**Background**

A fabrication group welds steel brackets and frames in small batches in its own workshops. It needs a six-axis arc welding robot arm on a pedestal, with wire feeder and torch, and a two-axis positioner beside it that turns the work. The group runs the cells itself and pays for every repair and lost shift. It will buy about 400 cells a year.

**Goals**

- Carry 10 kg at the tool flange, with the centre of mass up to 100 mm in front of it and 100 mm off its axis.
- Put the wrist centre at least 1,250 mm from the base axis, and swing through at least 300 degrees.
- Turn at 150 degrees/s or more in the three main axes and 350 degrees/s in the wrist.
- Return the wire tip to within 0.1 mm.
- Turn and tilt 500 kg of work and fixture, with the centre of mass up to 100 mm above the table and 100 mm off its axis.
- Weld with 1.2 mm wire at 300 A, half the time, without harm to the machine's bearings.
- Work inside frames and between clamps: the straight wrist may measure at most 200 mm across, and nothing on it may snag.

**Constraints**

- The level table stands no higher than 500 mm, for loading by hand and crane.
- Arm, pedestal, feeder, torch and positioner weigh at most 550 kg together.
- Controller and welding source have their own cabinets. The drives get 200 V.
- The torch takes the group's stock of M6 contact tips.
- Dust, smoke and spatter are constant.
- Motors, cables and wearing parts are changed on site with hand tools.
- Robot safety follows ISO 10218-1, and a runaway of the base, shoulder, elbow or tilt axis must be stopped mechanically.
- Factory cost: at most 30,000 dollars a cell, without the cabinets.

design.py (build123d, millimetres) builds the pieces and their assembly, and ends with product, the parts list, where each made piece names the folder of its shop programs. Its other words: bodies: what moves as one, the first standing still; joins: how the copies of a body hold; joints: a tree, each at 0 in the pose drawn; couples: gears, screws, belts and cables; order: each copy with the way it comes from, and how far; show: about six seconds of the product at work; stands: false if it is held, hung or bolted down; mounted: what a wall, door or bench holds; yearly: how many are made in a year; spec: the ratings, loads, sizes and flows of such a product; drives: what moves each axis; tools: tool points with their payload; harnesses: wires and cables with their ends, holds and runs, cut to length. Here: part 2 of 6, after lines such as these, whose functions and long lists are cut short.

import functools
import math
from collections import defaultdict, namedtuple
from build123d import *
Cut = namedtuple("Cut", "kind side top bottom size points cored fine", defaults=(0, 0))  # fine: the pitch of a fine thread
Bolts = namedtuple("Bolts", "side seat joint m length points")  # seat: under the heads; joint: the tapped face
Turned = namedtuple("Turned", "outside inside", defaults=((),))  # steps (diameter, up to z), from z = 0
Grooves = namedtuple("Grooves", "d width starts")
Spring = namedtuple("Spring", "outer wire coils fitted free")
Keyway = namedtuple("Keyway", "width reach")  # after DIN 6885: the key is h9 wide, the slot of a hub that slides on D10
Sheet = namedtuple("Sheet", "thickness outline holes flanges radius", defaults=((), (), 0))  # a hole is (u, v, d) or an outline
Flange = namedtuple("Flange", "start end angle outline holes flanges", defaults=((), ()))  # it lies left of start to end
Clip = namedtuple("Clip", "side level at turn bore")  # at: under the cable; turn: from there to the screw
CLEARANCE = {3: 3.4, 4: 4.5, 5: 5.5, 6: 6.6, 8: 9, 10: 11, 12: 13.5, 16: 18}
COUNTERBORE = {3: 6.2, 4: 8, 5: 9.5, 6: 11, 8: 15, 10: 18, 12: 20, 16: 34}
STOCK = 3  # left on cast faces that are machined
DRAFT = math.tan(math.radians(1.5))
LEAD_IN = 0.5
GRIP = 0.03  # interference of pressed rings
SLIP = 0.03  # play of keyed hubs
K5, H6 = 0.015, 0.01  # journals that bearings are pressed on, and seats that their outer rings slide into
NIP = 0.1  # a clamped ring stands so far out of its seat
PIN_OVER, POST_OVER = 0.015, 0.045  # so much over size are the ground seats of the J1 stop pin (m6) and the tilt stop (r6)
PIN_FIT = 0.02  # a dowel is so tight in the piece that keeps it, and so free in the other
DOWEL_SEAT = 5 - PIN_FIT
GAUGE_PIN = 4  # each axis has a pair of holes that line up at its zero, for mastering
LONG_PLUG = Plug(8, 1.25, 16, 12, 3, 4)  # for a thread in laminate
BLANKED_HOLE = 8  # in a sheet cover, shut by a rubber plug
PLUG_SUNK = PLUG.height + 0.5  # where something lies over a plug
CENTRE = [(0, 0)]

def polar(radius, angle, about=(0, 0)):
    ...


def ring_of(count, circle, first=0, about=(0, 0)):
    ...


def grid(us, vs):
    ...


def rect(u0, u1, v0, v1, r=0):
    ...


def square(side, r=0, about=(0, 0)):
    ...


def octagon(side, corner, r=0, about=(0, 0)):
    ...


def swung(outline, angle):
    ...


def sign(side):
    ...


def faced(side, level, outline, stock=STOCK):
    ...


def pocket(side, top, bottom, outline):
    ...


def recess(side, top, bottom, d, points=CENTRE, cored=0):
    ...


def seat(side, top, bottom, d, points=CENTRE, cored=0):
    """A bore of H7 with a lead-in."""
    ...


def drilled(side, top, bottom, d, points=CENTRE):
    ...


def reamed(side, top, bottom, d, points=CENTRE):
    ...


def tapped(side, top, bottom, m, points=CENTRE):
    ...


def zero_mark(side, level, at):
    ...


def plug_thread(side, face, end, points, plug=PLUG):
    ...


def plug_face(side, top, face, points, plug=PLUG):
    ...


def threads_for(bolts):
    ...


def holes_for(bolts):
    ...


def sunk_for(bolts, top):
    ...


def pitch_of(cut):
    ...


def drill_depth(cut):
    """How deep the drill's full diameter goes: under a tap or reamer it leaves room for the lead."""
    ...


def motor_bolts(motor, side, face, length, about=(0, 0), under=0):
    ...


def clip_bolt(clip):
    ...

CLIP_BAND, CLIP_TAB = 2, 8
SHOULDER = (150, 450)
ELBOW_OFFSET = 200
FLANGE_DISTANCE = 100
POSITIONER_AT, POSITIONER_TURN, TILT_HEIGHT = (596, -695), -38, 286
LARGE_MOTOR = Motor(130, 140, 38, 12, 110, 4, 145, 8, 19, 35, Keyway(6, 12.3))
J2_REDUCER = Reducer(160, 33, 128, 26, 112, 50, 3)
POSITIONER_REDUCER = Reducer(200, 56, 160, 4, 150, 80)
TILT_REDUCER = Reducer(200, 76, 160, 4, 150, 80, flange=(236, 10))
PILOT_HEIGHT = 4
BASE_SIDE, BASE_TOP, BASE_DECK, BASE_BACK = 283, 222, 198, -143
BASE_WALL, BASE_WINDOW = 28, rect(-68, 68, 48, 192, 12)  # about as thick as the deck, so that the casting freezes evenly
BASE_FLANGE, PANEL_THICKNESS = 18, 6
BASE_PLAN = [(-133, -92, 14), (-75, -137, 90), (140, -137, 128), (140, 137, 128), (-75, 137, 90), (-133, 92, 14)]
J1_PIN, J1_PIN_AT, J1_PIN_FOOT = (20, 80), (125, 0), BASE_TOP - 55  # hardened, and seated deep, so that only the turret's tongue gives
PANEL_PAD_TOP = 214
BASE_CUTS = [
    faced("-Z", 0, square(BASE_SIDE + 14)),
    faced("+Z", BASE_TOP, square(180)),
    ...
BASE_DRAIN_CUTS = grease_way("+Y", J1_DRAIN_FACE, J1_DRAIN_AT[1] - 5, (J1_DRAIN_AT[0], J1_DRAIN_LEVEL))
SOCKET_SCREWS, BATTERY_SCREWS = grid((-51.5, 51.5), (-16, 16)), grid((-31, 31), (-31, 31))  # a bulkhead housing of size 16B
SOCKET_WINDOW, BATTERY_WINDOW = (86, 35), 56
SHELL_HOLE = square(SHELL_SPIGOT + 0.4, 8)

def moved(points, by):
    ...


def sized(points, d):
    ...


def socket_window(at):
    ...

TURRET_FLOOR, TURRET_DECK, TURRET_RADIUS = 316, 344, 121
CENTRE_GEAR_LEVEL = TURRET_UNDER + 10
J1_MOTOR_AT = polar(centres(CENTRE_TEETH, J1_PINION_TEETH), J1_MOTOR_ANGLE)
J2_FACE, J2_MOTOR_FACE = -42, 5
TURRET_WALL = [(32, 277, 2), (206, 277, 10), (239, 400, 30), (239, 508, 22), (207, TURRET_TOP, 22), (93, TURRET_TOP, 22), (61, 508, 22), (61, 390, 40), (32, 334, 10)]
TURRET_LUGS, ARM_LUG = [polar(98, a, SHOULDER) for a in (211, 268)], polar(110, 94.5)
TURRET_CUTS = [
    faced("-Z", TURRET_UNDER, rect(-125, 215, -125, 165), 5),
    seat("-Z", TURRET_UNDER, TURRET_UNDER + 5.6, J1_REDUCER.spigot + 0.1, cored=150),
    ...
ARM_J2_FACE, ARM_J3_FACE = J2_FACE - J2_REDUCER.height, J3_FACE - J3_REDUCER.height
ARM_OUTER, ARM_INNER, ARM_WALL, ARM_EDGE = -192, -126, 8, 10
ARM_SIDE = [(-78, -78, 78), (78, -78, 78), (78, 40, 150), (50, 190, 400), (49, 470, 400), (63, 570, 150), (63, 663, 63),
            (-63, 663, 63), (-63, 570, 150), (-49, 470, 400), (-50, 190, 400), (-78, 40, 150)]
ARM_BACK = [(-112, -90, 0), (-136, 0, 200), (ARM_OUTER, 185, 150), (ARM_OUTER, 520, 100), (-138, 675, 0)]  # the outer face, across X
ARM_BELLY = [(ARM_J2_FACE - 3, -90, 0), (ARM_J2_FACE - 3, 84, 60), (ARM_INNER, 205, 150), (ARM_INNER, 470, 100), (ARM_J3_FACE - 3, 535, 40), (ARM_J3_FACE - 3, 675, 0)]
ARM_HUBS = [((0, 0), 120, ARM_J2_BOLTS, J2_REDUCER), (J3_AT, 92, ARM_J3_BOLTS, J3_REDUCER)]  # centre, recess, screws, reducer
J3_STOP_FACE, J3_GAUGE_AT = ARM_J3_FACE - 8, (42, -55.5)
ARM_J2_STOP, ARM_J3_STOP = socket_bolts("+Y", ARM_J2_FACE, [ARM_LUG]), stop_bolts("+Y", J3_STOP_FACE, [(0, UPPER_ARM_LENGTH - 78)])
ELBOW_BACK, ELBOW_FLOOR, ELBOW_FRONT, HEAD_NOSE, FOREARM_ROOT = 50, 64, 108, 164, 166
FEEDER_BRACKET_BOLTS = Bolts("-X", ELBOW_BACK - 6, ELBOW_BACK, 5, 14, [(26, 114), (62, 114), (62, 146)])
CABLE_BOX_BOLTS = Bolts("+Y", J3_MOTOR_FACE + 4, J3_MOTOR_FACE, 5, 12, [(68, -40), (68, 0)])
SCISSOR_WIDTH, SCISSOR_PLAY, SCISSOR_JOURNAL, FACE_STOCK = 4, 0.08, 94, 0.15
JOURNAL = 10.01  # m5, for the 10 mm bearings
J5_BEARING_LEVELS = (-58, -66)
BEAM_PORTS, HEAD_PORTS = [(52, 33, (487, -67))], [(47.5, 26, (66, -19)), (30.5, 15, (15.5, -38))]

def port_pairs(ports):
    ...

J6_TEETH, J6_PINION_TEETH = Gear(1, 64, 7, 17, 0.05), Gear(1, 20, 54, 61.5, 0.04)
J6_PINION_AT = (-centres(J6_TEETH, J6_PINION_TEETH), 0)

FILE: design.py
HEAD_FACE, RING_BACK, RING_FLOOR, RING_FRONT, J6_BEARING_LEVEL = -52, 58, 63, 72.2, 75
HEAD_RING = [(-59, -26, 6), (-38, -49, 14), (49, -49, 49), (49, 49, 49), (-38, 49, 14), (-59, 26, 6)]
HEAD_ARM = [(-30, -25, 28), (RING_BACK + 2, -40, 0), (RING_BACK + 2, 40, 0), (-30, 25, 28)]
# Every hypoid and mitre gear stands on a shim, which is picked in steps of 0.01 for the contact pattern and 0.02 of backlash.
SHIM = 1
J5_RING_LEVEL, HUB_CIRCLE = J5_BEARING_LEVELS[1] - SHIM, 21
HUB_BOLTS = Bolts("-Y", J5_RING_LEVEL - 4, HEAD_FACE, 4, 30, [polar(HUB_CIRCLE, hand * a) for hand in (1, -1) for a in (70, 124, 161)])
HUB_DOWEL_ANGLE = 97
HUB_DOWELS = [polar(HUB_CIRCLE, hand * HUB_DOWEL_ANGLE) for hand in (1, -1)]  # through ring, hub and head: they locate the head and carry J5's torque
J6_HOUSING_BOLTS = Bolts("+X", J6_BEARING_LEVEL + 10, RING_FRONT, 3, 20, [polar(43, a) for a in range(-140, 141, 40)])
# The J6 housing swings on one dowel within the play of its screws. That sets the centre distance by 0.1 each way, to 0.02 of backlash at the tightest tooth.
J6_DOWELS = [polar(43, 80)]
MITRE_TOE, MITRE_PIN, MITRE_HEEL = 10, 19.2, 22  # from the apex
MITRE_WALL = MITRE_HEEL + SHIM
MITRE_ROOM = [(8, -16.6, 3.5), (18.5, -16.6, 3.5), (MITRE_WALL, -11, 3.5), (MITRE_WALL, 11, 3.5), (18.5, 16.6, 3.5), (8, 16.6, 3.5)]
WRIST_HEAD_CUTS = [
    faced("+X", RING_FRONT, rect(-68, 52, -52, 52)),
    recess("+X", RING_FRONT, RING_FLOOR, 69, cored=46),
    recess("+X", RING_FRONT, RING_FLOOR, 25, [J6_PINION_AT]),
    seat("+X", RING_FLOOR, RING_BACK - 0.5, 58, cored=40),
    reamed("+X", RING_FLOOR, MITRE_WALL - 2, 14 - GRIP, [J6_PINION_AT]),  # R6, for drawn needle cups in aluminium
    threads_for(J6_HOUSING_BOLTS),
    reamed("+X", RING_FRONT, RING_FRONT - 8, 3 - PIN_FIT, J6_DOWELS),
    pocket("-Y", HEAD_FACE - 7, HEAD_FACE, rect(-42, RING_BACK - 0.5, -52, 52, 9)),
    recess("-Y", HEAD_FACE, HEAD_FACE + 2, 26),
    pocket("-Y", HEAD_FACE, -25.9, MITRE_ROOM),
    threads_for(HUB_BOLTS),
    reamed("-Y", HEAD_FACE, HEAD_FACE + 10, 5 + PIN_FIT, HUB_DOWELS),
    zero_mark("-Y", HEAD_RING[0][0], (RING_BACK + 5, 0)),
]
HEAD_PORT_CUTS = port_pairs(HEAD_PORTS)
# Both gears overhang the cross shaft's angular contact bearings, which stand back to back. The spacer is ground to the hub's shoulder, for a light preload
CROSS_BEARINGS, CROSS_SPACER_FACES = (12.5, 25), (FACE_STOCK, FACE_STOCK + 4.5)  # along the hub; along the spacer as turned
# The pilot centres the hypoid ring. One dowel drives it in a radial slot, and the other stands free in it
J5_RING_BORE, J5_RING_SLOT = 32, swung(rect(HUB_CIRCLE - 3.25, HUB_CIRCLE + 3.25, -(5 + PIN_FIT) / 2, (5 + PIN_FIT) / 2, 2.5), HUB_DOWEL_ANGLE)
J5_HUB = Turned([(55, 6), (50, 14.7), (J5_RING_BORE - SLIP, 22), (28, 31)], [(34, CROSS_BEARINGS[0]), (26 + H6, CROSS_BEARINGS[0] + 8), (19, CROSS_BEARINGS[1]), (22 + H6, 31)])
J5_HUB_CUTS = [drilled("-Z", 0, 16, CLEARANCE[4], HUB_BOLTS.points), reamed("-Z", 0, 16, DOWEL_SEAT, HUB_DOWELS), pocket("-Z", 0, 6.5, rect(6, 19, -13.5, 13.5, 4.5))]
J5_CLAMP_RING = Turned([(86, 3)], [(61, 3)])
J5_CLAMP_RING_CUTS = [Cut("countersink", "+Z", 3, -1, 3, ring_of(8, 76))]
J6_RING_LEVEL, J6_RING_WIDTH, J6_RING_KEYWAY = J5_HUB.outside[-1][1] + SHIM, 10, Keyway(3, 6.4)
CROSS_SHAFT_END, CROSS_KEY = J6_RING_LEVEL + J6_RING_WIDTH - 0.3, (3.2, J6_RING_LEVEL + 0.4)  # the key's floor and start
CROSS_SHAFT, CROSS_SPACER = Turned([(JOURNAL, CROSS_SHAFT_END)]), Turned([(13.5, sum(CROSS_SPACER_FACES))], [(10.2, sum(CROSS_SPACER_FACES))])
CROSS_SPACER_GRINDING = [faced(side, level, square(20)) for side, level in zip(("-Z", "+Z"), CROSS_SPACER_FACES)]
MITRE_PIN_CUTS = [drilled("+X", 9, -9, 3, [(0, MITRE_PIN - MITRE_TOE)])]
CROSS_SHAFT_CUTS = [pocket("+X", 5, CROSS_KEY[0], rect(-1.5, 1.5, CROSS_KEY[1], CROSS_KEY[1] + 8, 1.5)), tapped("+Z", CROSS_SHAFT_END, CROSS_SHAFT_END - 8, 3)]
J6_PINION = Turned([(10, J6_PINION_TEETH.start), (22, J6_PINION_TEETH.end)])
PASSAGE = 45
FLANGE_BOLTS = Bolts("+X", FLANGE_DISTANCE - 8, J6_BEARING_LEVEL + 6, 3, 16, ring_of(8, 53))
J6_GEAR = Turned([(50, 7), (66, 17), (60, 22.9)], [(PASSAGE, 22.9)])
J6_GEAR_CUTS = [tapped("+Z", 22.9, 16.5, 3, FLANGE_BOLTS.points)]
HEAD_COVER = Sheet(3, HEAD_RING, [(0, 0, 71), *sized(J6_HOUSING_BOLTS.points + J6_DOWELS, CLEARANCE[3])])
HEAD_COVER_FACES = (0.1, 0.1 + J6_BEARING_LEVEL - RING_FRONT)  # ground and left bare, as the seat of the J6 bearing
HEAD_COVER_CUTS = [faced(side, level, square(130)) for side, level in zip(("-Z", "+Z"), HEAD_COVER_FACES)]
J6_HOUSING = Turned([(95, 10 - NIP), (79.5, 16)], [(76, 8 - NIP), (71, 10 - NIP), (73, 16)])
J6_HOUSING_CUTS = [drilled("-Z", 0, 11, CLEARANCE[3], J6_HOUSING_BOLTS.points), reamed("-Z", 0, 6, 3 + PIN_FIT, J6_DOWELS)]
J6_HOUSING_JIG_CUTS = [zero_mark("-X", -47.5, (0, 5))]
# The tool face: eight M4 on a 72 circle round the 45 passage, a 62 H7 pilot and a 4 H7 pin hole
TOOL_HOLES, TOOL_PILOT, TOOL_DOWEL = ring_of(8, 72, 22.5), 62, (36, 0)
TOOL_FLANGE = Turned([(60, 2), (65, 11), (84, 19)], [(PASSAGE, 16), (TOOL_PILOT, 19)])
TOOL_FLANGE_CUTS = [Cut("counterbore", "+Z", 16, 11, COUNTERBORE[3], FLANGE_BOLTS.points), drilled("+Z", 11, -1, CLEARANCE[3], FLANGE_BOLTS.points),
                    tapped("+Z", 19, 9.5, 4, TOOL_HOLES), reamed("+Z", 19, 13.5, 4 + PIN_FIT, [TOOL_DOWEL])]
TOOL_FLANGE_JIG_CUTS = [zero_mark("-Y", -42, (0, 15))]

# ---------------------------------------------------------------- positioner
FRAME_DRIVE, FRAME_TAIL, FRAME_HALF, FRAME_FOOT = -268, 250, 128, 32
TILT_AT = (0, TILT_HEIGHT)
FRAME_ANCHORS = Bolts("+Z", FRAME_FOOT + 3, 0, 16, 35, grid((-197, 190), (-162, 162)))
FRAME_GAP = [(-228, 440, 0), (-223, 212, 16), (-198, 182, 30), (-172, 56, 110), (208, 56, 125), (218, 440, 0)]
FRAME_TROUGH = rect(-221, 208, -110, 110, 20)
TILT_FACE, TILT_MOTOR_FACE = FRAME_DRIVE + 18, FRAME_DRIVE
TILT_CASE_HOLES = ring_of(16, 217, 11.25)
DRIVE_PLATE_BOLTS = Bolts("-X", FRAME_DRIVE + 9, TILT_FACE + TILT_REDUCER.flange[1], 8, 30, moved(TILT_CASE_HOLES, TILT_AT))  # through the plate and the reducer's flange
# Stop of the tilt: a buffered post in the tail upright meets the flanks of the cradle's lug at 138 degrees each way
TILT_PIN, TILT_PIN_AT, LUG_HALF, LUG_TOP = (36, 81), (0, TILT_HEIGHT - 108), 44, 108
TILT_STOP, TILT_BUFFER = Turned([(39, 4), (TILT_PIN[0] + POST_OVER, 45), (TILT_PIN[0] - 2, TILT_PIN[1])]), Turned([(60, 36)], [(33, 36)])
TILT_GAUGE_AT, TABLE_GAUGE_AT = (0, 64), (180, 25)
HOOD_OUTSIDE, HOOD_TABS, TAB_EDGE, TAB_HOLE, HOOD_HOLES = 105, 114, 125, 6, (0, 62)
HOOD_SHEET = 4  # the hoods guard the motors against work that swings on the crane
TAIL_COVER_BOLTS = Bolts("+X", FRAME_TAIL + 6, FRAME_TAIL, 5, 16, [*grid((-78, 78), (40, 125, 213, 335)), (-34, 385), (34, 385)])
TAIL_COVER_OUTLINE = [(-86, 8, 6), (86, 8, 6), (86, 342, 20), (42, 394, 20), (-42, 394, 20), (-86, 342, 20)]
TAIL_COVER_CROWN, TAIL_COVER_DEPTH = [(-70, 13, 8), (70, 13, 8), (70, 332, 14), (28, 376, 14), (-28, 376, 14), (-70, 332, 14)], 36
TAIL_VAULT, TAIL_VAULT_ROOF = rect(-46, 46, 18, 332, 32), rect(-18, 18, 46, 304, 16)  # it leads the loom from the duct to the trunnion
# The bed is solid on both sides of the cable duct, and ties the uprights together against the tilt's torque
DUCT_TOP, DUCT_PLAN, DUCT_MOUTH = 39, rect(-246, 228, -16, 16, 10), rect(-18, 18, 16, 76, 11)
CLIP_BAY, CLIP_SEAT = rect(-20, 20, -37, 22, 12), rect(-12, 12, -29, 14, 9)
BOX_BOLTS = Bolts("-X", FRAME_DRIVE - 2, FRAME_DRIVE, 5, 12, grid((-HOOD_TABS, HOOD_TABS), (30, 124)))
TILT_HOOD_BOLTS = Bolts("-X", FRAME_DRIVE - HOOD_SHEET, FRAME_DRIVE, 5, 12, grid((-HOOD_TABS, HOOD_TABS), [TILT_HEIGHT - u for u in HOOD_HOLES]))
FRAME_EYES, EYE_LEVEL = [(-244, 0), (232, 0)], TILT_HEIGHT + FRAME_HALF + 11
# The duct's clips hold a smooth tube, through which the loom is drawn from the ends
DUCT_TUBE, DUCT_TUBE_START = (25, 1.5, 330), -170  # diameter, wall, length
DUCT_TUBE_LEVEL = DUCT_TOP + 1 - CLIP_BAND - DUCT_TUBE[0] / 2
TAIL_CLIP, DUCT_CLIPS = Clip("+X", FRAME_TAIL, (0, 115), 0, 19), [Clip("-Z", DUCT_TOP + 1, (x, 0), -90, DUCT_TUBE[0]) for x in (-160, 150)]
FRAME_EARTH_BOLT, FRAME_SCREEN_BOLT = (Bolts("-X", FRAME_DRIVE - 1, FRAME_DRIVE, 5, 10, [at]) for at in ((70, 44), (76, 62)))
FRAME_CUTS = [
    faced("-Z", 0, rect(-280, 262, -200, 200)),
    drilled("-Z", 0, FRAME_FOOT + 2, CLEARANCE[16], FRAME_ANCHORS.points),
    *[cut for clip in DUCT_CLIPS for cut in (pocket("-Z", DUCT_TOP - 1, clip.level, moved(CLIP_SEAT, clip.at)), threads_for(clip_bolt(clip)))],
    faced("-X", FRAME_DRIVE, rect(-138, 138, -4, 420), 5),
    recess("-X", FRAME_DRIVE, DRIVE_PLATE_BOLTS.joint, 237, [TILT_AT], cored=190),
    seat("-X", DRIVE_PLATE_BOLTS.joint, -196, TILT_REDUCER.outer + 0.05, [TILT_AT], cored=190),
    threads_for(DRIVE_PLATE_BOLTS)._replace(bottom=-216),
    threads_for(BOX_BOLTS._replace(points=BOX_BOLTS.points + grid((-HOOD_TABS, HOOD_TABS), (TILT_HEIGHT - HOOD_HOLES[1],)))),
    threads_for(FRAME_EARTH_BOLT._replace(points=FRAME_EARTH_BOLT.points + FRAME_SCREEN_BOLT.points)),
    pocket("-X", FRAME_DRIVE, -232, DUCT_MOUTH),
    faced("+X", FRAME_TAIL, rect(-138, 138, -4, 420), 5),
    seat("+X", FRAME_TAIL, FRAME_TAIL - 20, 110 - GRIP, [TILT_AT], cored=90),
    recess("+X", FRAME_TAIL - 20, 205, 100, [TILT_AT], cored=90),
    threads_for(TAIL_COVER_BOLTS),
    recess("+X", FRAME_TAIL, FRAME_TAIL - 4, 48, [TILT_PIN_AT]),
    seat("+X", FRAME_TAIL - 4, 205, TILT_PIN[0], [TILT_PIN_AT]),
    drilled("+X", FRAME_TAIL, 212, GAUGE_PIN, moved([TILT_GAUGE_AT], TILT_AT)),
    threads_for(clip_bolt(TAIL_CLIP)),
    pocket("+X", FRAME_TAIL, 216, DUCT_MOUTH),
]
DRAIN_BOLT = Bolts("+Z", DUCT_TOP + 9, DUCT_TOP + 9, 8, 16, [(-134, -64)])
FRAME_JIG_CUTS = [tapped("+Z", EYE_LEVEL, EYE_LEVEL - 15, 8, FRAME_EYES), threads_for(DRAIN_BOLT)]
POSITIONER_CASE_HOLES, POSITIONER_CARRIER_HOLES = ring_of(12, 182), ring_of(8, 116, 22.5)
DRIVE_PLATE = Turned([(236, 18)], [(LARGE_MOTOR.pilot, 5.6), (102, 12.4), (TILT_REDUCER.spigot, 18)])
TILT_MOTOR_BOLTS = motor_bolts(LARGE_MOTOR, "-Z", 0, 25)
TILT_PLUGS, TABLE_OUTLET = ring_of(2, 145, 90), (0, -72.5)  # grease, beside the motors' flanges
DRIVE_PLATE_CUTS = [
    Cut("counterbore", "-Z", 0, 9, COUNTERBORE[8], TILT_CASE_HOLES), drilled("-Z", 9, 19, CLEARANCE[8], TILT_CASE_HOLES),
    tapped("-Z", 0, 15, 8, TILT_MOTOR_BOLTS.points), tapped("-Z", 0, 12, 5, grid((-HOOD_TABS, HOOD_TABS), (0,))),
    plug_face("-Z", 0, PLUG_SUNK, TILT_PLUGS), plug_thread("-Z", PLUG_SUNK, 16, TILT_PLUGS),
]
CRADLE_DRIVE, CRADLE_TAIL, CRADLE_SEAT, TABLE_MOTOR_FACE = TILT_FACE + TILT_REDUCER.height, 190, 43, 19
CRADLE_BOLTS = Bolts("-X", CRADLE_DRIVE - 41, CRADLE_DRIVE, 12, 55, POSITIONER_CARRIER_HOLES)
TABLE_CASE_BOLTS = Bolts("-Z", CRADLE_SEAT - 15, CRADLE_SEAT, 8, 30, POSITIONER_CASE_HOLES)
TABLE_MOTOR_BOLTS = motor_bolts(LARGE_MOTOR, "-Z", TABLE_MOTOR_FACE, 25)
TRUNNION = Turned([(69.97, 64), (80, 67)], [(40, 67)])  # it floats in the tail bearing
TRUNNION_LINER, LINER_FLARE = Turned([(39.9, 69)], [(31, 69)]), 3.5  # it keeps the loom off the trunnion's steel
TRUNNION_BOLTS = Bolts("+X", FRAME_TAIL - 3, CRADLE_TAIL - 3, 6, 70, ring_of(6, 53))
TRUNNION_CUTS = [Cut("counterbore", "+Z", 67, 60, COUNTERBORE[6], TRUNNION_BOLTS.points), drilled("+Z", 60, -1, CLEARANCE[6], TRUNNION_BOLTS.points)]
TABLE_HOOD_BOLTS = Bolts("-Z", -HOOD_SHEET, 0, 5, 12, grid(HOOD_HOLES, (-HOOD_TABS, HOOD_TABS)))
# The brush holders go in from below, and two washers clamp their collars, so that a brush is changed with only the hood off
CONTACT_ANGLE, CONTACT_BORE, CONTACT_BOSS, HOLDER_COLLAR = 28, 40, 38, 8
CONTACTS = [polar(127, CONTACT_ANGLE + a) for a in (-10, 10)]
HOLDER_BOLTS = Bolts("-Z", -HOLDER_COLLAR - 2, 0, 6, 20, [polar(r, CONTACT_ANGLE) for r in (108, 142)])
CRADLE_DECK = [(-84, -106, 8), (-30, -124, 30), (84, -124, 30), (152, -104, 10), (152, 104, 10), (84, 124, 30), (-30, 124, 30), (-84, 106, 8)]
CRADLE_CLIP = Clip("-Z", 11.5, (104, 0), -90, 19)  # at the inner end of a groove, it holds the loom on the tilt axis
CRADLE_CUTS = [
    pocket("-Z", -STOCK, 0, rect(-132, 160, -138, 138, 11)),
    recess("-Z", 0, TABLE_MOTOR_FACE, 172, cored=98),
    seat("-Z", TABLE_MOTOR_FACE, TABLE_MOTOR_FACE + 5.6, LARGE_MOTOR.pilot, cored=98),
    sunk_for(TABLE_CASE_BOLTS, 0), holes_for(TABLE_CASE_BOLTS)._replace(bottom=CRADLE_SEAT + STOCK + 1),
    tapped("-Z", TABLE_MOTOR_FACE, CRADLE_SEAT - 3, 8, TABLE_MOTOR_BOLTS.points),
    plug_thread("-Z", TABLE_MOTOR_FACE, CRADLE_SEAT - 3, [TABLE_OUTLET]),
    pocket("-Z", 0, CRADLE_CLIP.level, rect(72, 154, -17, 17, 11)),
    pocket("-Z", 0, CRADLE_CLIP.level, moved(rect(-10, 10, -27, 0, 9), CRADLE_CLIP.at)),
    threads_for(clip_bolt(CRADLE_CLIP)),
    threads_for(TABLE_HOOD_BOLTS),
    threads_for(HOLDER_BOLTS),
    recess("+Z", CRADLE_SEAT + STOCK, CRADLE_SEAT, 240, cored=98),
    seat("+Z", CRADLE_SEAT, CRADLE_SEAT - 5.6, POSITIONER_REDUCER.spigot, cored=98),
    recess("+Z", CRADLE_SEAT, -2, CONTACT_BORE, CONTACTS),
    drilled("+Z", LUG_TOP + 1, LUG_TOP - 5, GAUGE_PIN, [TABLE_GAUGE_AT]),
    faced("-X", CRADLE_DRIVE, square(184), 6),
    seat("-X", CRADLE_DRIVE, CRADLE_DRIVE + PILOT_HEIGHT + 0.5, POSITIONER_REDUCER.pilot),
    tapped("-X", CRADLE_DRIVE, CRADLE_DRIVE + 20, 12, CRADLE_BOLTS.points),
    faced("+X", CRADLE_TAIL, rect(-75, 75, -75, LUG_TOP + 5), 6),
    seat("+X", CRADLE_TAIL, TRUNNION_BOLTS.joint, 70),
    recess("+X", TRUNNION_BOLTS.joint, 140, 36),
    threads_for(TRUNNION_BOLTS),
    drilled("+X", CRADLE_TAIL, CRADLE_TAIL - 6, GAUGE_PIN, [TILT_GAUGE_AT]),
]
CRADLE_SIDE_BOLTS = [Bolts("-Y", y, y, 4, 8, [(x, 27)]) for x, y in ((12, -109), (38, -102))]  # they blank two threads for fittings
CRADLE_SIDE_CUTS = [Cut("counterbore", "-Y", -82, -56, 26, [(-112, 19)]), *(cut for bolt in CRADLE_SIDE_BOLTS for cut in (sunk_for(bolt, bolt.seat - 6), threads_for(bolt)))]
TAIL_COVER_CUTS = [faced("-X", FRAME_TAIL, rect(-95, 95, 6, 396)), drilled("-X", FRAME_TAIL, FRAME_TAIL + 7, CLEARANCE[5], TAIL_COVER_BOLTS.points)]
# The table is insulated from its reducer by a laminate hat and a bush on each screw, so that no welding current crosses a bearing.
# The hat centres faceplate and table, shuts the reducer's grease room and carries its inlet
CARRIER_TOP, INSULATION, HAT_PILOT = CRADLE_SEAT + POSITIONER_REDUCER.height, 3, 92
FACEPLATE_LEVEL = CARRIER_TOP + INSULATION
FACEPLATE, TABLE = Sheet(15, square(330, 165), [(0, 0, HAT_PILOT - 0.6)]), Sheet(12, square(390, 195), [(0, 0, 60)])  # both are faced on both sides
TABLE_TOP, TABLE_EDGE = FACEPLATE_LEVEL + FACEPLATE.thickness + TABLE.thickness, 2
HAT_TOP = TABLE_TOP - CARRIER_TOP - 0.5
HAT_PLUG = HAT_TOP - PLUG_SUNK
TABLE_INSULATOR = Turned([(158, INSULATION), (HAT_PILOT - SLIP, 17), (59.8, HAT_TOP)])
TABLE_INSULATOR_CUTS = [seat("-Z", 0, PILOT_HEIGHT + 0.5, POSITIONER_REDUCER.pilot), drilled("-Z", 0, INSULATION + 1, CLEARANCE[12], POSITIONER_CARRIER_HOLES),
                        plug_face("+Z", HAT_TOP, HAT_PLUG, CENTRE, LONG_PLUG), plug_thread("+Z", HAT_PLUG, PILOT_HEIGHT - 2.5, CENTRE, LONG_PLUG)]
FACEPLATE_BOLTS = Bolts("-Z", FACEPLATE_LEVEL - 45.5, FACEPLATE_LEVEL, 12, 60, POSITIONER_CARRIER_HOLES)
TABLE_BUSH_SEAT = FACEPLATE_BOLTS.seat + 5.5
TABLE_BOLTS = Bolts("+Z", TABLE_TOP - 0.24, TABLE_TOP - TABLE.thickness, 8, 25, ring_of(6, 200, 30))
FIXTURE_HOLES = ring_of(12, 340) + ring_of(4, 160, -45)
BLANKING_BOLTS = Bolts("+Z", TABLE_TOP, TABLE_TOP, 10, 10, [FIXTURE_HOLES[k] for k in (2, 4, 7, 9)])  # they keep spatter out of spare threads
WORK_PLAN, WORK_PIN = (-145, 145, -30, 95), (10, 20)
WORK_PINS = [*grid((-120, 120), (WORK_PLAN[2] - WORK_PIN[0] / 2,)), (WORK_PLAN[1] + WORK_PIN[0] / 2, 50)]  # the work's foot is pushed against these three
# The welding current leaves by a copper track under the faceplate and two copper-graphite brushes: 22 A/cm2 at 350 A, under 46 kPa
SLIP_RING = Sheet(4, square(324, 162), [(0, 0, 216)])
TRACK_LEVEL = FACEPLATE_LEVEL - SLIP_RING.thickness
SLIP_RING_BOLTS = Bolts("-Z", TRACK_LEVEL + 0.15, FACEPLATE_LEVEL, 5, 12, ring_of(12, 304, 15))
SLIP_RING_CUTS = [Cut("countersink", "-Z", 0, 5, SLIP_RING_BOLTS.m, SLIP_RING_BOLTS.points)]
FACEPLATE_BORE = Cut("bore", "-Z", 0, FACEPLATE.thickness, HAT_PILOT, CENTRE)
FACEPLATE_CUTS = [tapped("-Z", 0, 19, 12, POSITIONER_CARRIER_HOLES), tapped("-Z", 0, 18, 8, TABLE_BOLTS.points), tapped("-Z", 0, 17, 5, SLIP_RING_BOLTS.points)]
TABLE_CUTS = [Cut("countersink", "+Z", 12, -1, TABLE_BOLTS.m, TABLE_BOLTS.points), tapped("+Z", 12, -3.5, 10, FIXTURE_HOLES),
              reamed("+Z", 12, -1, WORK_PIN[0] - PIN_FIT, WORK_PINS), drilled("+Z", 12, -1, GAUGE_PIN, [TABLE_GAUGE_AT])]
CONTACT_HOLDER = Turned([(43.8, HOLDER_COLLAR), (CONTACT_BORE - 0.2, 102)], [(16, 26), (32, 102)])
# The fixed terminal. One screw from below draws the cable's lug onto its lower end, and the square ferrule of the brush's shunt into a pocket in its head.
CONTACT_FOOT, CONTACT_TOP, FERRULE, FERRULE_SUNK = -25, 24, 12.5, 3
CONTACT_LENGTH = CONTACT_TOP - CONTACT_FOOT

CONTACT_PIN = Turned([(15.95, CONTACT_LENGTH - 6), (24, CONTACT_LENGTH)], [(8.2, CONTACT_LENGTH)])
CONTACT_PIN_CUTS = [pocket("+Z", CONTACT_LENGTH, CONTACT_LENGTH - FERRULE_SUNK, square(FERRULE + 0.2, 3))]
CONTACT_BOLTS, FERRULE_THREAD = Bolts("-Z", CONTACT_FOOT - 2, CONTACT_FOOT, 8, 60, CONTACTS), [tapped("-Z", -FERRULE_SUNK, 11, 8)]
CONTACT_SPRING = Spring(20, 1.6, 7, 44, 68)
BRUSH = Turned([(31.8, TRACK_LEVEL - CONTACT_TOP - CONTACT_SPRING.fitted)])


def tabbed_side(start, end, outline, height, tab, holes=(), cut_outs=(), radius=2):
    """A side wall with a tab that is turned outward between the two ends named."""
    root = HOOD_OUTSIDE + radius
    foot = Flange((tab[0], height), (tab[1], height), -90, [(0, 0, 0), (tab[1] - tab[0], 0, 0), (tab[1] - tab[0], TAB_EDGE - root, 4), (0, TAB_EDGE - root, 4)],
                  [(u - tab[0], HOOD_TABS - root, TAB_HOLE) for u in holes])
    return Flange(start, end, 90, outline, cut_outs, [foot])


HOOD_DEPTH, HOOD_START, HOOD_END, HOOD_SLANT, HOOD_BEND = 184, -70, 88, 73, 2 * HOOD_SHEET
HOOD_HALF, HOOD_WALL, HOOD_LENGTH, HOOD_BLANK = HOOD_OUTSIDE - HOOD_BEND, HOOD_DEPTH - 2 * HOOD_BEND, HOOD_END - HOOD_START, (-24, 160)
HOOD_LAP, HOOD_NOSE, HOOD_END_HEIGHT = HOOD_SHEET - 0.5, HOOD_LENGTH + 55, HOOD_DEPTH - 61  # the laps close the corners beside the bends
HOOD_SIDE = [(0, 0, 0), (HOOD_LENGTH, 0, 0), (HOOD_LENGTH, 1, 0), (HOOD_LENGTH + 5.8, 1, 0), (HOOD_NOSE, 50.2, 0), (HOOD_NOSE, HOOD_WALL, 0), (-HOOD_LAP, HOOD_WALL, 0), (-HOOD_LAP, 1, 0), (0, 1, 0)]


def hood_wall(height, bent_on=False, notch=()):
    """A wall across the hood, which reaches past its bends to both sides."""
    half = [(HOOD_HALF, 0, 0), (HOOD_HALF, 1, 0), (HOOD_HALF + HOOD_LAP, 1, 0), (HOOD_HALF + HOOD_LAP, height - bent_on, 0)]
    half += [(HOOD_HALF, height - 1, 0), (HOOD_HALF, height, 0)] if bent_on else notch
    return [(HOOD_HALF + hand * u, v, r) for hand in (1, -1) for u, v, r in half[::hand]]


# The hood is too deep for the brake to bend both its sides, so one is welded in. The tabs are drilled after bending.
LOOSE_SIDE = tabbed_side((HOOD_START, HOOD_HALF), (HOOD_END, HOOD_HALF), HOOD_SIDE, HOOD_WALL, (-HOOD_LAP, HOOD_NOSE), radius=HOOD_SHEET)
HOOD_CHEEK = Sheet(HOOD_SHEET, moved(HOOD_SIDE[:2], (0, -HOOD_SHEET)) + HOOD_SIDE[3:-1], flanges=LOOSE_SIDE.flanges)
HOOD_CHEEK_CUTS = [drilled("+Y", HOOD_DEPTH - HOOD_BEND, HOOD_WALL + HOOD_SHEET - 1, TAB_HOLE, [(u - HOOD_START, HOOD_OUTSIDE - HOOD_TABS) for u in HOOD_HOLES])]
MOTOR_HOOD = Sheet(HOOD_SHEET, rect(HOOD_START, HOOD_END, -HOOD_HALF, HOOD_OUTSIDE), flanges=[
    tabbed_side((HOOD_END, -HOOD_HALF), (HOOD_START, -HOOD_HALF), [(HOOD_LENGTH - u, v, r) for u, v, r in HOOD_SIDE], HOOD_WALL, (HOOD_LENGTH - HOOD_NOSE, HOOD_LENGTH + HOOD_LAP),
                cut_outs=[(HOOD_END - HOOD_BLANK[0], HOOD_BLANK[1] - HOOD_BEND, BLANKED_HOLE)], radius=HOOD_SHEET),
    Flange((HOOD_START, -HOOD_HALF), (HOOD_START, HOOD_HALF), 90, hood_wall(HOOD_DEPTH - HOOD_BEND - 1)),
    Flange((HOOD_END, HOOD_HALF), (HOOD_END, -HOOD_HALF), 45, hood_wall(HOOD_SLANT, bent_on=True), flanges=[
        Flange((0, HOOD_SLANT), (2 * HOOD_HALF, HOOD_SLANT), 45, hood_wall(HOOD_END_HEIGHT, notch=[(26, HOOD_END_HEIGHT, 0), (26, 64, 10)]))])])
MOTOR_HOOD_CUTS = [drilled("+Z", HOOD_DEPTH, HOOD_DEPTH - HOOD_SHEET - 1, TAB_HOLE, grid(HOOD_HOLES, (-HOOD_TABS,)))]
BOX_DEPTH, BOX_SPAN, BOX_SOCKET_AT, RETURN_SOCKET_AT, BOX_BATTERY_AT = 88, (18, 136), (0, 44), (30, 96), (59, 44)
BOX_HALF, BOX_WALL, BOX_HEIGHT = HOOD_OUTSIDE - 4, BOX_DEPTH - 8, BOX_SPAN[1] - BOX_SPAN[0]
BOX_BOLT_LEVELS = sorted({z for _, z in BOX_BOLTS.points})
CONNECTOR_BOX = Sheet(2, rect(-BOX_HALF, BOX_HALF, *BOX_SPAN), [socket_window(BOX_SOCKET_AT), *sized(moved(SOCKET_SCREWS, BOX_SOCKET_AT), CLEARANCE[4]), moved(SHELL_HOLE, RETURN_SOCKET_AT)], [
    tabbed_side((-BOX_HALF, BOX_SPAN[0]), (-BOX_HALF, BOX_SPAN[1]), rect(0, BOX_HEIGHT, 0, BOX_WALL), BOX_WALL, (0, BOX_HEIGHT), [z - BOX_SPAN[0] for z in BOX_BOLT_LEVELS],
                [square(BATTERY_WINDOW, 2, BOX_BATTERY_AT), *sized(moved(BATTERY_SCREWS, BOX_BATTERY_AT), CLEARANCE[4])]),
    tabbed_side((BOX_HALF, BOX_SPAN[1]), (BOX_HALF, BOX_SPAN[0]), rect(0, BOX_HEIGHT, 0, BOX_WALL), BOX_WALL, (0, BOX_HEIGHT), [BOX_SPAN[1] - z for z in BOX_BOLT_LEVELS]),
    Flange((BOX_HALF, BOX_SPAN[0]), (-BOX_HALF, BOX_SPAN[0]), 90, rect(0, 2 * BOX_HALF, 0, BOX_DEPTH - 5))])
WORK_LEAN, WORK_OFFSET, WORK_FOOT = 33, 30, 10
WORK_OUTLINE = [(-120, 6, 0), (40, 6, 0), (-153, 476, 0), (-440, 448, 8), (-490, 280, 160)]
WORK_BOLTS = Bolts("+Z", TABLE_TOP + 30, TABLE_TOP, 10, 40, [FIXTURE_HOLES[k] for k in (0, 6, 12)])
CLAMP_TURNS, CLAMP_OUTLINE, CLAMP_HEIGHT = (180, -28, 90), [(-22, -16, 4), (30, -16, 6), (46, -9, 4), (46, 9, 4), (30, 16, 6), (-22, 16, 4)], WORK_BOLTS.seat - TABLE_TOP
WORK_CLAMP_CUTS = [drilled("+Z", CLAMP_HEIGHT, WORK_FOOT - 1, CLEARANCE[10]), pocket("-Z", 0, WORK_FOOT, rect(-10, 60, -30, 30, 11))]

# ---------------------------------------------------------------- elbow sheets, feeder and torch
CABLE_BOX_WIDTH, CABLE_BOX_AT = 138, (50, -58)
CABLE_BOX = Sheet(2, rect(0, 32, 0, CABLE_BOX_WIDTH), flanges=[
    Flange((32, CABLE_BOX_WIDTH), (32, 0), 90, rect(0, CABLE_BOX_WIDTH, 0, 45), flanges=[
        Flange((0, 45), (CABLE_BOX_WIDTH, 45), -55, rect(0, CABLE_BOX_WIDTH, 0, 82), flanges=[Flange((0, 82), (CABLE_BOX_WIDTH, 82), 55, rect(0, CABLE_BOX_WIDTH, 0, 36))])])])
CABLE_BOX_HOLES = moved(CABLE_BOX_BOLTS.points, (-CABLE_BOX_AT[0], -CABLE_BOX_AT[1]))
CABLE_BOX_FOOT = Sheet(4, [(0, 0, 1), (36, 0, 4), (36, 50, 2), (98, 93.5, 1), (95, 97.5, 1), (0, 97.5, 4)], sized(CABLE_BOX_HOLES, 6))
CABLE_BOX_SIDE = Sheet(2, [(0, 0, 1), (36, 0, 4), (36, 50, 2), (105.7, 98.9, 4), (105.7, 137, 1), (0, 137, 4)], sized(CABLE_BOX_HOLES, 11))
FEEDER_BASE, FEEDER_BACK, FEEDER_OUTLET = 88, -164, 22
FEEDER_BOLTS = Bolts("-Z", FEEDER_BASE - 6, FEEDER_BASE, 6, 20, grid((-135, -70), (34, 100)))
FEEDER_BRACKET = Sheet(6, [(-150, 18, 6), (-126, 18, 0), (-126, 0, 3), (-92, 0, 2), (-92, 8, 2), (-116, 8, 0), (-116, 18, 0), (ELBOW_BACK - 16, 18, 0), (ELBOW_BACK - 16, 72, 0), (20, 72, 0), (-20, 112, 6), (-150, 112, 6)], sized(FEEDER_BOLTS.points, 7), [
    Flange((ELBOW_BACK - 16, 72), (ELBOW_BACK - 16, 18), 90, [(0, 0, 0), (54, 0, 0), (54, 26, 4), (20, 58, 4), (0, 58, 4)])], radius=10)
FEEDER_BRACKET_CUTS = [drilled("+X", ELBOW_BACK, FEEDER_BRACKET_BOLTS.seat - 1, 6, moved(FEEDER_BRACKET_BOLTS.points, (0, -FEEDER_BOLTS.seat)))]
FEEDER_ROLLS = grid((-95, -48), (ELBOW_OFFSET - 20, ELBOW_OFFSET + 20))
FEEDER_ROLL_BOLTS, FEEDER_MOTOR_BOLTS = Bolts("-Y", -5, -1.9, 6, 12, FEEDER_ROLLS), Bolts("-Y", 8, 18, 5, 20, [(-71.5, 166), (-50, 148)])
TORCH_LEVELS = (10, 100, 132, 156, 168)  # where mount, body, clamp ring and cap start, and where the cap ends
# From the flange to the neck, each piece is centred by a spigot and clocked by one dowel. No dowel or screw bridges the insulator
SPIGOT, BODY_PILOT, MOUNT_DOWEL, BODY_DOWEL, HOLDER_DOWEL = 2.5, 50, (-36, 0), (29, 0), (-20.5, 0)
TORCH_BOLTS = Bolts("+Z", 24, 0, 4, 30, TOOL_HOLES[::2])
TORCH_CAP_BOLTS = Bolts("+Z", TORCH_LEVELS[4] - 5, TORCH_LEVELS[1], 4, 70, ring_of(4, 58.5, 67.5))
TORCH_INSULATOR = Turned([(TOOL_PILOT - SLIP, SPIGOT), (82, SPIGOT + 10), (TOOL_PILOT - SLIP, 2 * SPIGOT + 10)], [(PASSAGE, 2 * SPIGOT + 10)])
TORCH_INSULATOR_CUTS = [drilled("+Z", SPIGOT + 10, SPIGOT - 1, CLEARANCE[4], TORCH_BOLTS.points), reamed("+Z", SPIGOT + 10, SPIGOT + 5, 4 - PIN_FIT, [MOUNT_DOWEL]),
                        reamed("-Z", SPIGOT, SPIGOT + 5, 4 - PIN_FIT, [TOOL_DOWEL])]
TORCH_MOUNT = Turned([(82, 12), (79, 90)], [(TOOL_PILOT, 3), (PASSAGE + 1, 87), (BODY_PILOT, 90)])
TORCH_MOUNT_CUTS = [Cut("counterbore", "+Z", 90, 12, 9, TORCH_BOLTS.points), tapped("+Z", 90, 81.5, 4, TORCH_CAP_BOLTS.points), reamed("+Z", 90, 85, 4 - PIN_FIT, [BODY_DOWEL]),
                    drilled("-Z", 0, 13, 5.5, TORCH_BOLTS.points), reamed("-Z", 0, 6, 4 + PIN_FIT, [MOUNT_DOWEL])]
# A slot opens each screw's well to the side, and leaves its lips a land of 1.2.
MOUNT_SLOT, MOUNT_SLOT_ANGLES = pocket("+X", 39.5, 37.5, rect(-4, 4, 12, 95, 3.5)), [math.degrees(math.atan2(y, x)) for x, y in TORCH_BOLTS.points]
MOUNT_BOLT = Bolts("-X", -35.5, -35.5, 6, 12, [(0, 39)])  # it shuts the sight hole on the torch cable
TORCH_MOUNT_SIDE_CUTS = [Cut("counterbore", "-X", -40, MOUNT_BOLT.seat, 18, MOUNT_BOLT.points), threads_for(MOUNT_BOLT)._replace(bottom=-19)]
TORCH_BODY = Turned([(BODY_PILOT - SLIP, SPIGOT), (72, SPIGOT + 32), (34 - SLIP, SPIGOT + 47.8)], [(29, SPIGOT + 47.8)])  # it lines the ring, round the live coupling
TORCH_GROOVES = Grooves(70, 3, (10, 17, 24))
TORCH_BODY_CUTS = [drilled("+Z", SPIGOT + 32, SPIGOT - 1, CLEARANCE[4], TORCH_CAP_BOLTS.points), reamed("+Z", SPIGOT + 32, SPIGOT + 26, 4 + PIN_FIT, [BODY_DOWEL]),
                   reamed("-Z", SPIGOT, SPIGOT + 6, 4 + PIN_FIT, [BODY_DOWEL])]
TORCH_RING = Turned([(66, 23.7)], [(34, 16), (48, 23.7)])
TORCH_RING_CUTS = [drilled("+Z", 24, -1, CLEARANCE[4], TORCH_CAP_BOLTS.points), reamed("+Z", 16, 10, 3 - PIN_FIT, [HOLDER_DOWEL]), reamed("-Z", 0, 5, 4 - PIN_FIT, [BODY_DOWEL])]
TORCH_CAP = Turned([(69, 12)], [(42.5, 12)])
TORCH_CAP_CUTS = [Cut("counterbore", "+Z", 12, 7, COUNTERBORE[4], TORCH_CAP_BOLTS.points), drilled("+Z", 7, -1, CLEARANCE[4], TORCH_CAP_BOLTS.points)]
# The swan neck is a live copper tube, insulation and a dead steel jacket. The holder grips only the jacket's shank, by a key and a set screw.
NECK_HOLDER_LEVEL, NECK_SEAT, NECK_KEY, NECK_SCREW, NECK_SHANK = 148, 32, 40, 57, (24, 60)
NECK_HOLDER = Turned([(48 - SLIP, 8), (42, 48), (38, 66), (35, 84), (31, 92)], [(16, NECK_SEAT - 1), (NECK_SHANK[0] - 0.5, NECK_SEAT), (NECK_SHANK[0] + PIN_FIT, 92)])
NECK_HOLDER_CUTS = [drilled("-Z", 0, NECK_SEAT, 19), reamed("-Z", 0, 4.5, 3 + PIN_FIT, [HOLDER_DOWEL]),
                    reamed("-X", -21, -9, 4 - PIN_FIT, [(0, NECK_KEY)]), tapped("-X", -19, -10, 6, [(0, NECK_SCREW)])]
NECK_START, NECK = NECK_HOLDER_LEVEL + NECK_SEAT, (16, 4, 102, 100, 38, 30)  # diameter, wall, straight, bend radius, angle, straight
NECK_TAIL, NECK_THREAD, COUPLING_LENGTH = -54, 14, 40  # the copper tube ends behind the holder in M16 x 1.5, for the cable's coupling
COUPLING_LEVEL = NECK_START + NECK_TAIL + NECK_THREAD - COUPLING_LENGTH
TIP_HOLDER = Turned([(12, 19), (9.5, 32)], [(5, 32)])  # M12 for neck and nozzle; the gas passes round the liner to the cross holes
TIP_HOLDER_CUTS = [tapped("+Z", 32, 23.5, 6), drilled("+X", 4.75, -5.75, 2.5, [(0, 21.5)])]
NOZZLE_INSERT = Turned([(19, 25)], [(16.2, 16), (12, 25)])
NOZZLE = Turned([(22, 46), (19.5, 60)], [(19, 25), (16, 60)])


# ================================================================ features
def spot(axis, level, at=(0, 0)):
    u, v = at[:2]
    return Vector({"X": (level, u, v), "Y": (u, level, v), "Z": (u, v, level)}[axis[-1]])


def way(side):
    return spot(side, sign(side))


def on(side, level, at=(0, 0), turn=0):
    """The place of a piece whose z points to that side, with its x turned from u toward v."""
    return Plane(spot(side, level, at), spot(side, 0, polar(1, turn)), way(side)).location


def corners(outline, inset=0):
    """Each corner of an outline, moved inward by inset, as one point or as the three points of its arc."""
    points = [Vector(p[0], p[1]) for p in outline]
    hand = math.copysign(1, sum(a.cross(b).Z for a, b in zip(points, points[1:] + points[:1])))
    for k, point in enumerate(points):
        come, go = (point - points[k - 1]).normalized(), (points[(k + 1) % len(points)] - point).normalized()
        turn = math.atan2(come.cross(go).Z, come.dot(go))
        point += Vector(-come.Y - go.Y, come.X + go.X) * (hand * inset / (1 + come.dot(go)))
        if not outline[k][2]:
            yield [point]
            continue
        radius = max(outline[k][2] - inset * hand * math.copysign(1, turn), min(outline[k][2], 1))
        tangent = radius * math.tan(abs(turn) / 2)
        yield [point - come * tangent, point + (go - come).normalized() * (radius / math.cos(turn / 2) - radius), point + go * tangent]


def loop(axis, level, outline, inset=0):
    bends = [[spot(axis, level, (p.X, p.Y)) for p in corner] for corner in corners(outline, inset)]
    edges = []
    for this, following in zip(bends, bends[1:] + bends[:1]):
        if len(this) == 3:
            edges.append(Edge.make_three_point_arc(*this))
        if (following[0] - this[-1]).length > 1e-5:
            edges.append(Edge.make_line(this[-1], following[0]))
    return Wire(edges)


def prism(axis, start, end, outline, inset=0):
    return Solid.extrude(Face(loop(axis, start, outline, inset)), spot(axis, end - start))


def lofted(axis, rows):
    """A solid through rows of (level, outline) or (level, outline, inset)."""
    return Solid.make_loft([loop(axis, *row) for row in rows], ruled=True)


def drafted(axis, start, parting, end, outline, edges=(0, 0), inset=0, draft=DRAFT):
    """An outline drawn both ways from the parting with draft, and with its two end edges rounded."""
    rows = [(parting, outline, inset)]
    for level, edge in zip((start, end), edges):
        if level != parting:
            out, side = math.copysign(1, level - parting), inset + (abs(level - parting) - edge) * draft
            rows += [(level - out * edge * (1 - math.sin(a)), outline, side + edge * (1 - math.cos(a))) for a in (math.radians(30 * k) for k in range(4 if edge else 1))]
    return lofted(axis, sorted(rows, key=lambda row: row[0]))


def blend(axis, level, radius, outline, inset=0):
    """The fillet round the foot of a wall that rises from that level; a negative radius if it hangs below it."""
    rows = [(level + radius * (1 - math.cos(a)), outline, inset - abs(radius) * (1 - math.sin(a))) for a in map(math.radians, (0, 30, 60))]
    return lofted(axis, [*rows, (level + 1.2 * radius, outline, inset + 0.3)])


def spun(axis, profile, at=(0, 0)):
    """A solid of revolution through points (diameter, level)."""
    points = [spot(axis, level, (at[0] + d / 2, at[1])) for d, level in profile]
    return Solid.revolve(Face(Wire.make_polygon(points)), 360, Axis(spot(axis, 0, at), spot(axis, 1)))


def cone(axis, start, end, d_start, d_end, at=(0, 0)):
    return spun(axis, [(0, start), (d_start, start), (d_end, end), (0, end)], at)


def rod(axis, start, end, d, at=(0, 0)):
    return cone(axis, start, end, d, d, at)


def tube(start, end, bore, d):
    return spun("Z", [(bore, start), (d, start), (d, end), (bore, end)])


def hole_profile(cut):
    """Points (diameter, depth) down the wall of a round feature."""
    d, depth, point = cut.size, abs(cut.top - cut.bottom), 0.5 / math.tan(math.radians(59))
    if cut.kind in ("tap", "ream"):
        core = d - pitch_of(cut) if cut.kind == "tap" else round(d) - (0.2 if d <= 13 else 0.5)
        return [(d, 0), (d, depth), (core, depth), (core, drill_depth(cut)), (0, drill_depth(cut) + core * point)]
    if cut.kind == "deep seat":
        return [(d, 0), (d, depth), (round(d) - 0.5, depth), (round(d) - 0.5, drill_depth(cut)), (0, drill_depth(cut))]
    if cut.kind == "countersink":
        return [(2.3 * d, 0), (CLEARANCE[d], (2.3 * d - CLEARANCE[d]) / 2), (CLEARANCE[d], depth), (0, depth)]
    mouth = [(d + 2 * LEAD_IN, 0), (d, LEAD_IN)] if cut.kind == "seat" else [(d, 0)]
    return [*mouth, (d, depth), (0, depth + d * point * (cut.kind == "drill"))]


def machine(cuts):
    """Takes faces, pockets, seats and holes out of the part that is being built."""
    tools = []
    for cut in cuts:
        if cut.kind in ("face", "pocket"):
            tools.append(prism(cut.side, cut.top + sign(cut.side) * 0.5, cut.bottom, cut.size))
        else:
            profile = [(d, cut.top - sign(cut.side) * depth) for d, depth in [(0, 0), *hole_profile(cut)]]
            tools += [spun(cut.side, profile, at) for at in cut.points]
    if tools:
        add(tools, mode=Mode.SUBTRACT)


def stepped(steps, out):
    """Points (diameter, z) along turned steps, with a lead-in on each edge; out is 1 for a shaft and -1 for a bore."""
    points, start = [], 0
    for k, (d, end) in enumerate(steps):
        before, after = (out * (d - steps[n][0]) if 0 <= n < len(steps) else math.inf for n in (k - 1, k + 1))
        edge = min(LEAD_IN if d > 15 else 0.3, (end - start) / 3)
        least = 20 if out < 0 and d < 17 else 3 * edge  # the steps inside a small bore stay sharp
        points += [(d - 2 * out * edge, start), (d, start + edge)] if before > least else [(d, start)]
        points += [(d, end - edge), (d - 2 * out * edge, end)] if after > least else [(d, end)]
        start = end
    return points


def turned(sizes):
    inside = stepped(sizes.inside, -1) or [(0, 0), (0, sizes.outside[-1][1])]
    return spun("Z", stepped(sizes.outside, 1) + inside[::-1])


def tooth_gaps(gear):
    """What is cut from between involute teeth of 20 degrees; a tooth stands on +x."""
    # The flanks stay as hobbed and hardened, and are thinned for the quench's growth
    pitch, pressure = gear.module * gear.teeth / 2, math.radians(20)
    base, root, tip = pitch * math.cos(pressure), pitch - 1.25 * gear.module, pitch + 1.1 * gear.module

    def flank(tooth, hand, *radii):
        rolls = [math.acos(min(base / radius, 1)) for radius in radii]
        halves = [(math.pi / 2 - gear.lash / gear.module) / gear.teeth + math.tan(pressure) - pressure - math.tan(roll) + roll for roll in rolls]
        return [spot("Z", gear.start, polar(radius, 360 * tooth / gear.teeth + hand * math.degrees(half))) for radius, half in zip(radii, halves)]

    foot, edges = max(base, root), []
    for k in range(gear.teeth):
        edges += [Edge.make_three_point_arc(*flank(k, hand, foot, pitch, tip)) for hand in (1, -1)]
        edges += [Edge.make_line(*flank(k, hand, root, foot)) for hand in (1, -1) if foot > root]
        edges += [Edge.make_line(*flank(k, -1, tip), *flank(k, 1, tip)), Edge.make_line(*flank(k, 1, root), *flank(k + 1, -1, root))]
    return Solid.extrude(Face(loop("Z", gear.start, square(3 * tip)), [Wire(edges)]), (0, 0, gear.end - gear.start))


def key_slot(keyway, start, end, play=0):
    return prism("Z", start, end, rect(0, keyway.reach - play, play / 10 - keyway.width / 2, keyway.width / 2 - play / 10))


def turned_piece(sizes, cuts=(), gear=None, keyway=None):
    with BuildPart() as piece:
        add(turned(sizes))
        machine(cuts)
        if keyway:
            add(key_slot(keyway, 0, sizes.outside[-1][1]), mode=Mode.SUBTRACT)
        if gear:
            add(tooth_gaps(gear), mode=Mode.SUBTRACT)
    return piece.part


def flared_piece(sizes, radius):
    """A turned piece whose bore opens at its upper end in a bell mouth of that radius."""
    bore, top = sizes.inside[-1]
    with BuildPart() as piece:
        add(spun("Z", [*stepped(sizes.outside, 1), (bore, top), *stepped(sizes.inside, -1)[-3::-1]]))
        fillet(piece.edges().filter_by(GeomType.CIRCLE).group_by(Axis.Z)[-1].sort_by(SortBy.RADIUS)[0], radius)
    return piece.part


def hinge_line(flange):
    """Where a flange starts on its parent."""
    run = Vector(flange.end) - Vector(flange.start)
    return Pos(*flange.start) * Rot(0, 0, math.degrees(math.atan2(run.Y, run.X))), run.length


def folded(panel, thickness, radius, place=Location()):
    """The flats and bends of a panel and its flanges."""
    holes = [rod("Z", 0, thickness, h[2], h) if isinstance(h, tuple) else prism("Z", 0, thickness, h) for h in panel.holes]
    flat = prism("Z", 0, thickness, panel.outline)
    yield place * (flat.cut(*holes) if holes else flat)
    for flange in panel.flanges:
        start, length = hinge_line(flange)
        height = thickness + radius if flange.angle > 0 else -radius
        edge = Face(loop("Y", 0, rect(0, length, 0, thickness)))
        yield place * start * Solid.revolve(edge, abs(flange.angle), Axis((0, 0, height), (flange.angle, 0, 0)))
        yield from folded(flange, thickness, radius, place * start * Pos(0, 0, height) * Rot(flange.angle, 0, 0) * Pos(0, 0, -height))


def sheet_piece(sheet, cuts=()):
    with BuildPart() as piece:
        for solid in folded(sheet, sheet.thickness, sheet.radius or sheet.thickness):
            add(solid)
        machine(cuts)
    return piece.part


def cast_piece(form, cores, cuts):
    with BuildPart() as piece:
        add(form)
        for core in cores:
            add(core, mode=Mode.SUBTRACT)
        machine(cuts)
    return piece.part


# ================================================================ castings: the form that the sand gives, its cores, and the machined piece
def base_form():
    with BuildPart() as base:
        add(drafted("Z", -STOCK, -STOCK, BASE_FLANGE, octagon(BASE_SIDE + 1, 9, 5), (0, 1.5)))
        add(drafted("Z", -STOCK, -STOCK, BASE_TOP - 2, BASE_PLAN, (0, 8)))
        add(blend("Z", BASE_FLANGE, 5, BASE_PLAN, 0.5) & drafted("Z", -STOCK, -STOCK, 30, square(BASE_SIDE - 2.6)))
        add(cone("Z", BASE_DECK, BASE_TOP + STOCK, 176, 172))
        add(drafted("Z", -STOCK, -STOCK, PANEL_PAD_TOP, rect(BASE_BACK - 6, -100, -93, 93, 8), (0, 2), draft=0.019))  # pad of the connector panel
        add(drafted("Z", -STOCK, -STOCK, BASE_TOP - 1.5, rect(100, 148, -24, 24, 20), draft=0.019))  # rib under the stop pin
    return base.part


def base_cores():
    niche = prism("X", -122, -70, BASE_WINDOW, -2)  # behind the window, for the panel's leads
    return [drafted("Z", -30, -STOCK, BASE_DECK, BASE_PLAN, (0, 8), BASE_WALL) + niche + cone("Z", BASE_DECK - 1, BASE_TOP + 25, 42, 38)
            - cone("Z", J1_PIN_FOOT - 14, BASE_DECK + 1, 36, 44, J1_PIN_AT)]


def make_base():
    return cast_piece(base_form(), base_cores(), BASE_CUTS + BASE_DRAIN_CUTS)


@functools.cache
def turret_form():
    under = TURRET_WALL[0][1] - 1.5
    with BuildPart() as turret:
        add(spun("Z", [(0, 270), (2 * TURRET_RADIUS, 270), (2 * TURRET_RADIUS, TURRET_FLOOR - 8), (2 * TURRET_RADIUS - 20, TURRET_FLOOR + 2), (0, TURRET_FLOOR + 2)]))
        add(drafted("Y", -130, 0, 130, rect(-140, 140, under, TURRET_FLOOR), draft=0.02), mode=Mode.INTERSECT)
        add(drafted("Y", -46, 0, 162, rect(-97, 41, under + 0.5, TURRET_DECK + 5, 9), (6, 6), draft=0.02))  # deck of the J1 motor
        add(drafted("Y", J2_FACE + 2, 0, 28, TURRET_WALL, (6, 4)))
        add(lofted("Y", [(20, [(30, 278, 2), (204, 278, 10), (235, 396, 4), (30, 330, 2)]), (104, [(30, 280.5, 2), (140, 280.5, 10), (148, 320, 4), (30, 318, 2)])]))  # apron under the J2 motor
        add(cone("Y", J2_FACE + 4, J2_FACE - STOCK, J2_REDUCER.outer + 8, J2_REDUCER.outer + 4, SHOULDER))
        add(spun("Y", [(0, J2_FACE - STOCK), (46, J2_FACE - STOCK), (48, 0), (46, 22), (36, 30), (0, 30)], TURRET_LUGS[0]))
        add(cone("Y", -30, J2_FACE - STOCK, 50, 48, TURRET_LUGS[1]))
        add(drafted("Y", -46, 0, 46, rect(-TURRET_RADIUS - 0.5, -95, under + 0.3, 310, 3), (3, 3), draft=0.02))  # pad of the J1 stop
        add(drafted("Y", J2_MOTOR_FACE + STOCK, 110, 110, square(LARGE_MOTOR.square + 12, 18, SHOULDER)), mode=Mode.SUBTRACT)
        add(spun("Y", [(0, -50), (122, -50), (120, -19), (101, -17), (100, 0), (101, 12), (0, 12)], SHOULDER), mode=Mode.SUBTRACT)
    return turret.part


def turret_cores():
    """One core from below: the gear room, the pinion's bore, and the hollows under deck and apron."""
    rear = [(90, 260, 0), (194, 260, 0), (194, 280, 0), (214, 352, 6), (90, 338, 6)]
    with BuildPart() as core:
        add(prism("Z", 260, 320, rect(-88, 32, 0, 153, 6)))
        add(prism("Y", -30, 18, [(54, 260, 0), *rear[1:3], (216, 362, 6), (66, 362, 6), (54, 338, 6)]))
        add(lofted("Y", [(17, rear, 0.5), (94, [(40, 260, 0), (136, 260, 0), (136, 280, 0), (144, 316, 6), (40, 309, 6)])]))
        add(rod("Z", 250, 322, 2 * TURRET_RADIUS - 4), mode=Mode.SUBTRACT)
        add([rod("Z", 250, 330, 58, J1_MOTOR_AT), spun("Y", [(0, -40), (52, -40), (52, 10), (24, 32), (0, 32)], TURRET_LUGS[1])], mode=Mode.SUBTRACT)  # walls round the pinion and the stop's socket
        add(rod("Z", 291, 360, 42, J1_MOTOR_AT) + rod("Z", 332, 360, 62, J1_MOTOR_AT) + rod("Z", 296, 360, 46))
        add(spun("Z", [(0, 260), (158, 260), (158, CENTRE_GEAR_LEVEL + 12), (152, CENTRE_GEAR_LEVEL + 15), (0, CENTRE_GEAR_LEVEL + 15)]))
        add(turret_form(), mode=Mode.INTERSECT)
        add(drafted("Y", -90, 0, 158, rect(-92, 202, 235, 290), draft=0.02) - turret_form())
    return [core.part]


def make_turret():
    return cast_piece(turret_form(), turret_cores(), TURRET_CUTS)


def arm_body(inset, edge):
    """The cranked beam: its side outline, between an outer and an inner face that lean in from the parting."""
    with BuildPart() as body:
        add(prism("Y", -220, -50, ARM_SIDE, inset))
        for face, far, lean in ((ARM_BACK, 0, DRAFT), (ARM_BELLY, -260, -DRAFT)):
            outline = [*face, (far, face[-1][1], 0), (far, face[0][1], 0)]
            add(Solid.extrude(Face(loop("X", 0, outline, inset)), (90, 90 * lean, 0)), mode=Mode.INTERSECT)
        rims = [e for e in body.edges() if e.center().X > 1 and abs(e.tangent_at(0.5).Z) > 0.05]
        fillet(rims, edge)
        mirror(about=Plane.YZ)
    return body.part


def domed_boss(start, end, d, at):
    """A round boss along y whose face leans back both ways from the parting."""
    return rod("Y", start, end + 1, d, at) & drafted("X", -d, 0, d, rect(start - 9, end, at[1] - d, at[1] + d), draft=0.02)


@functools.cache
def upper_arm_form():
    with BuildPart() as arm:
        add(arm_body(0, ARM_EDGE))
        for at, _, bolts, reducer in ARM_HUBS:
            add(domed_boss(bolts.joint - 12, bolts.joint + STOCK, reducer.carrier + 16, at))
        add([domed_boss(ARM_J2_FACE - 34, ARM_J2_FACE + STOCK, 56, ARM_LUG), domed_boss(J3_STOP_FACE - 34, J3_STOP_FACE + STOCK, 38, ARM_J3_STOP.points[0])])
    return arm.part
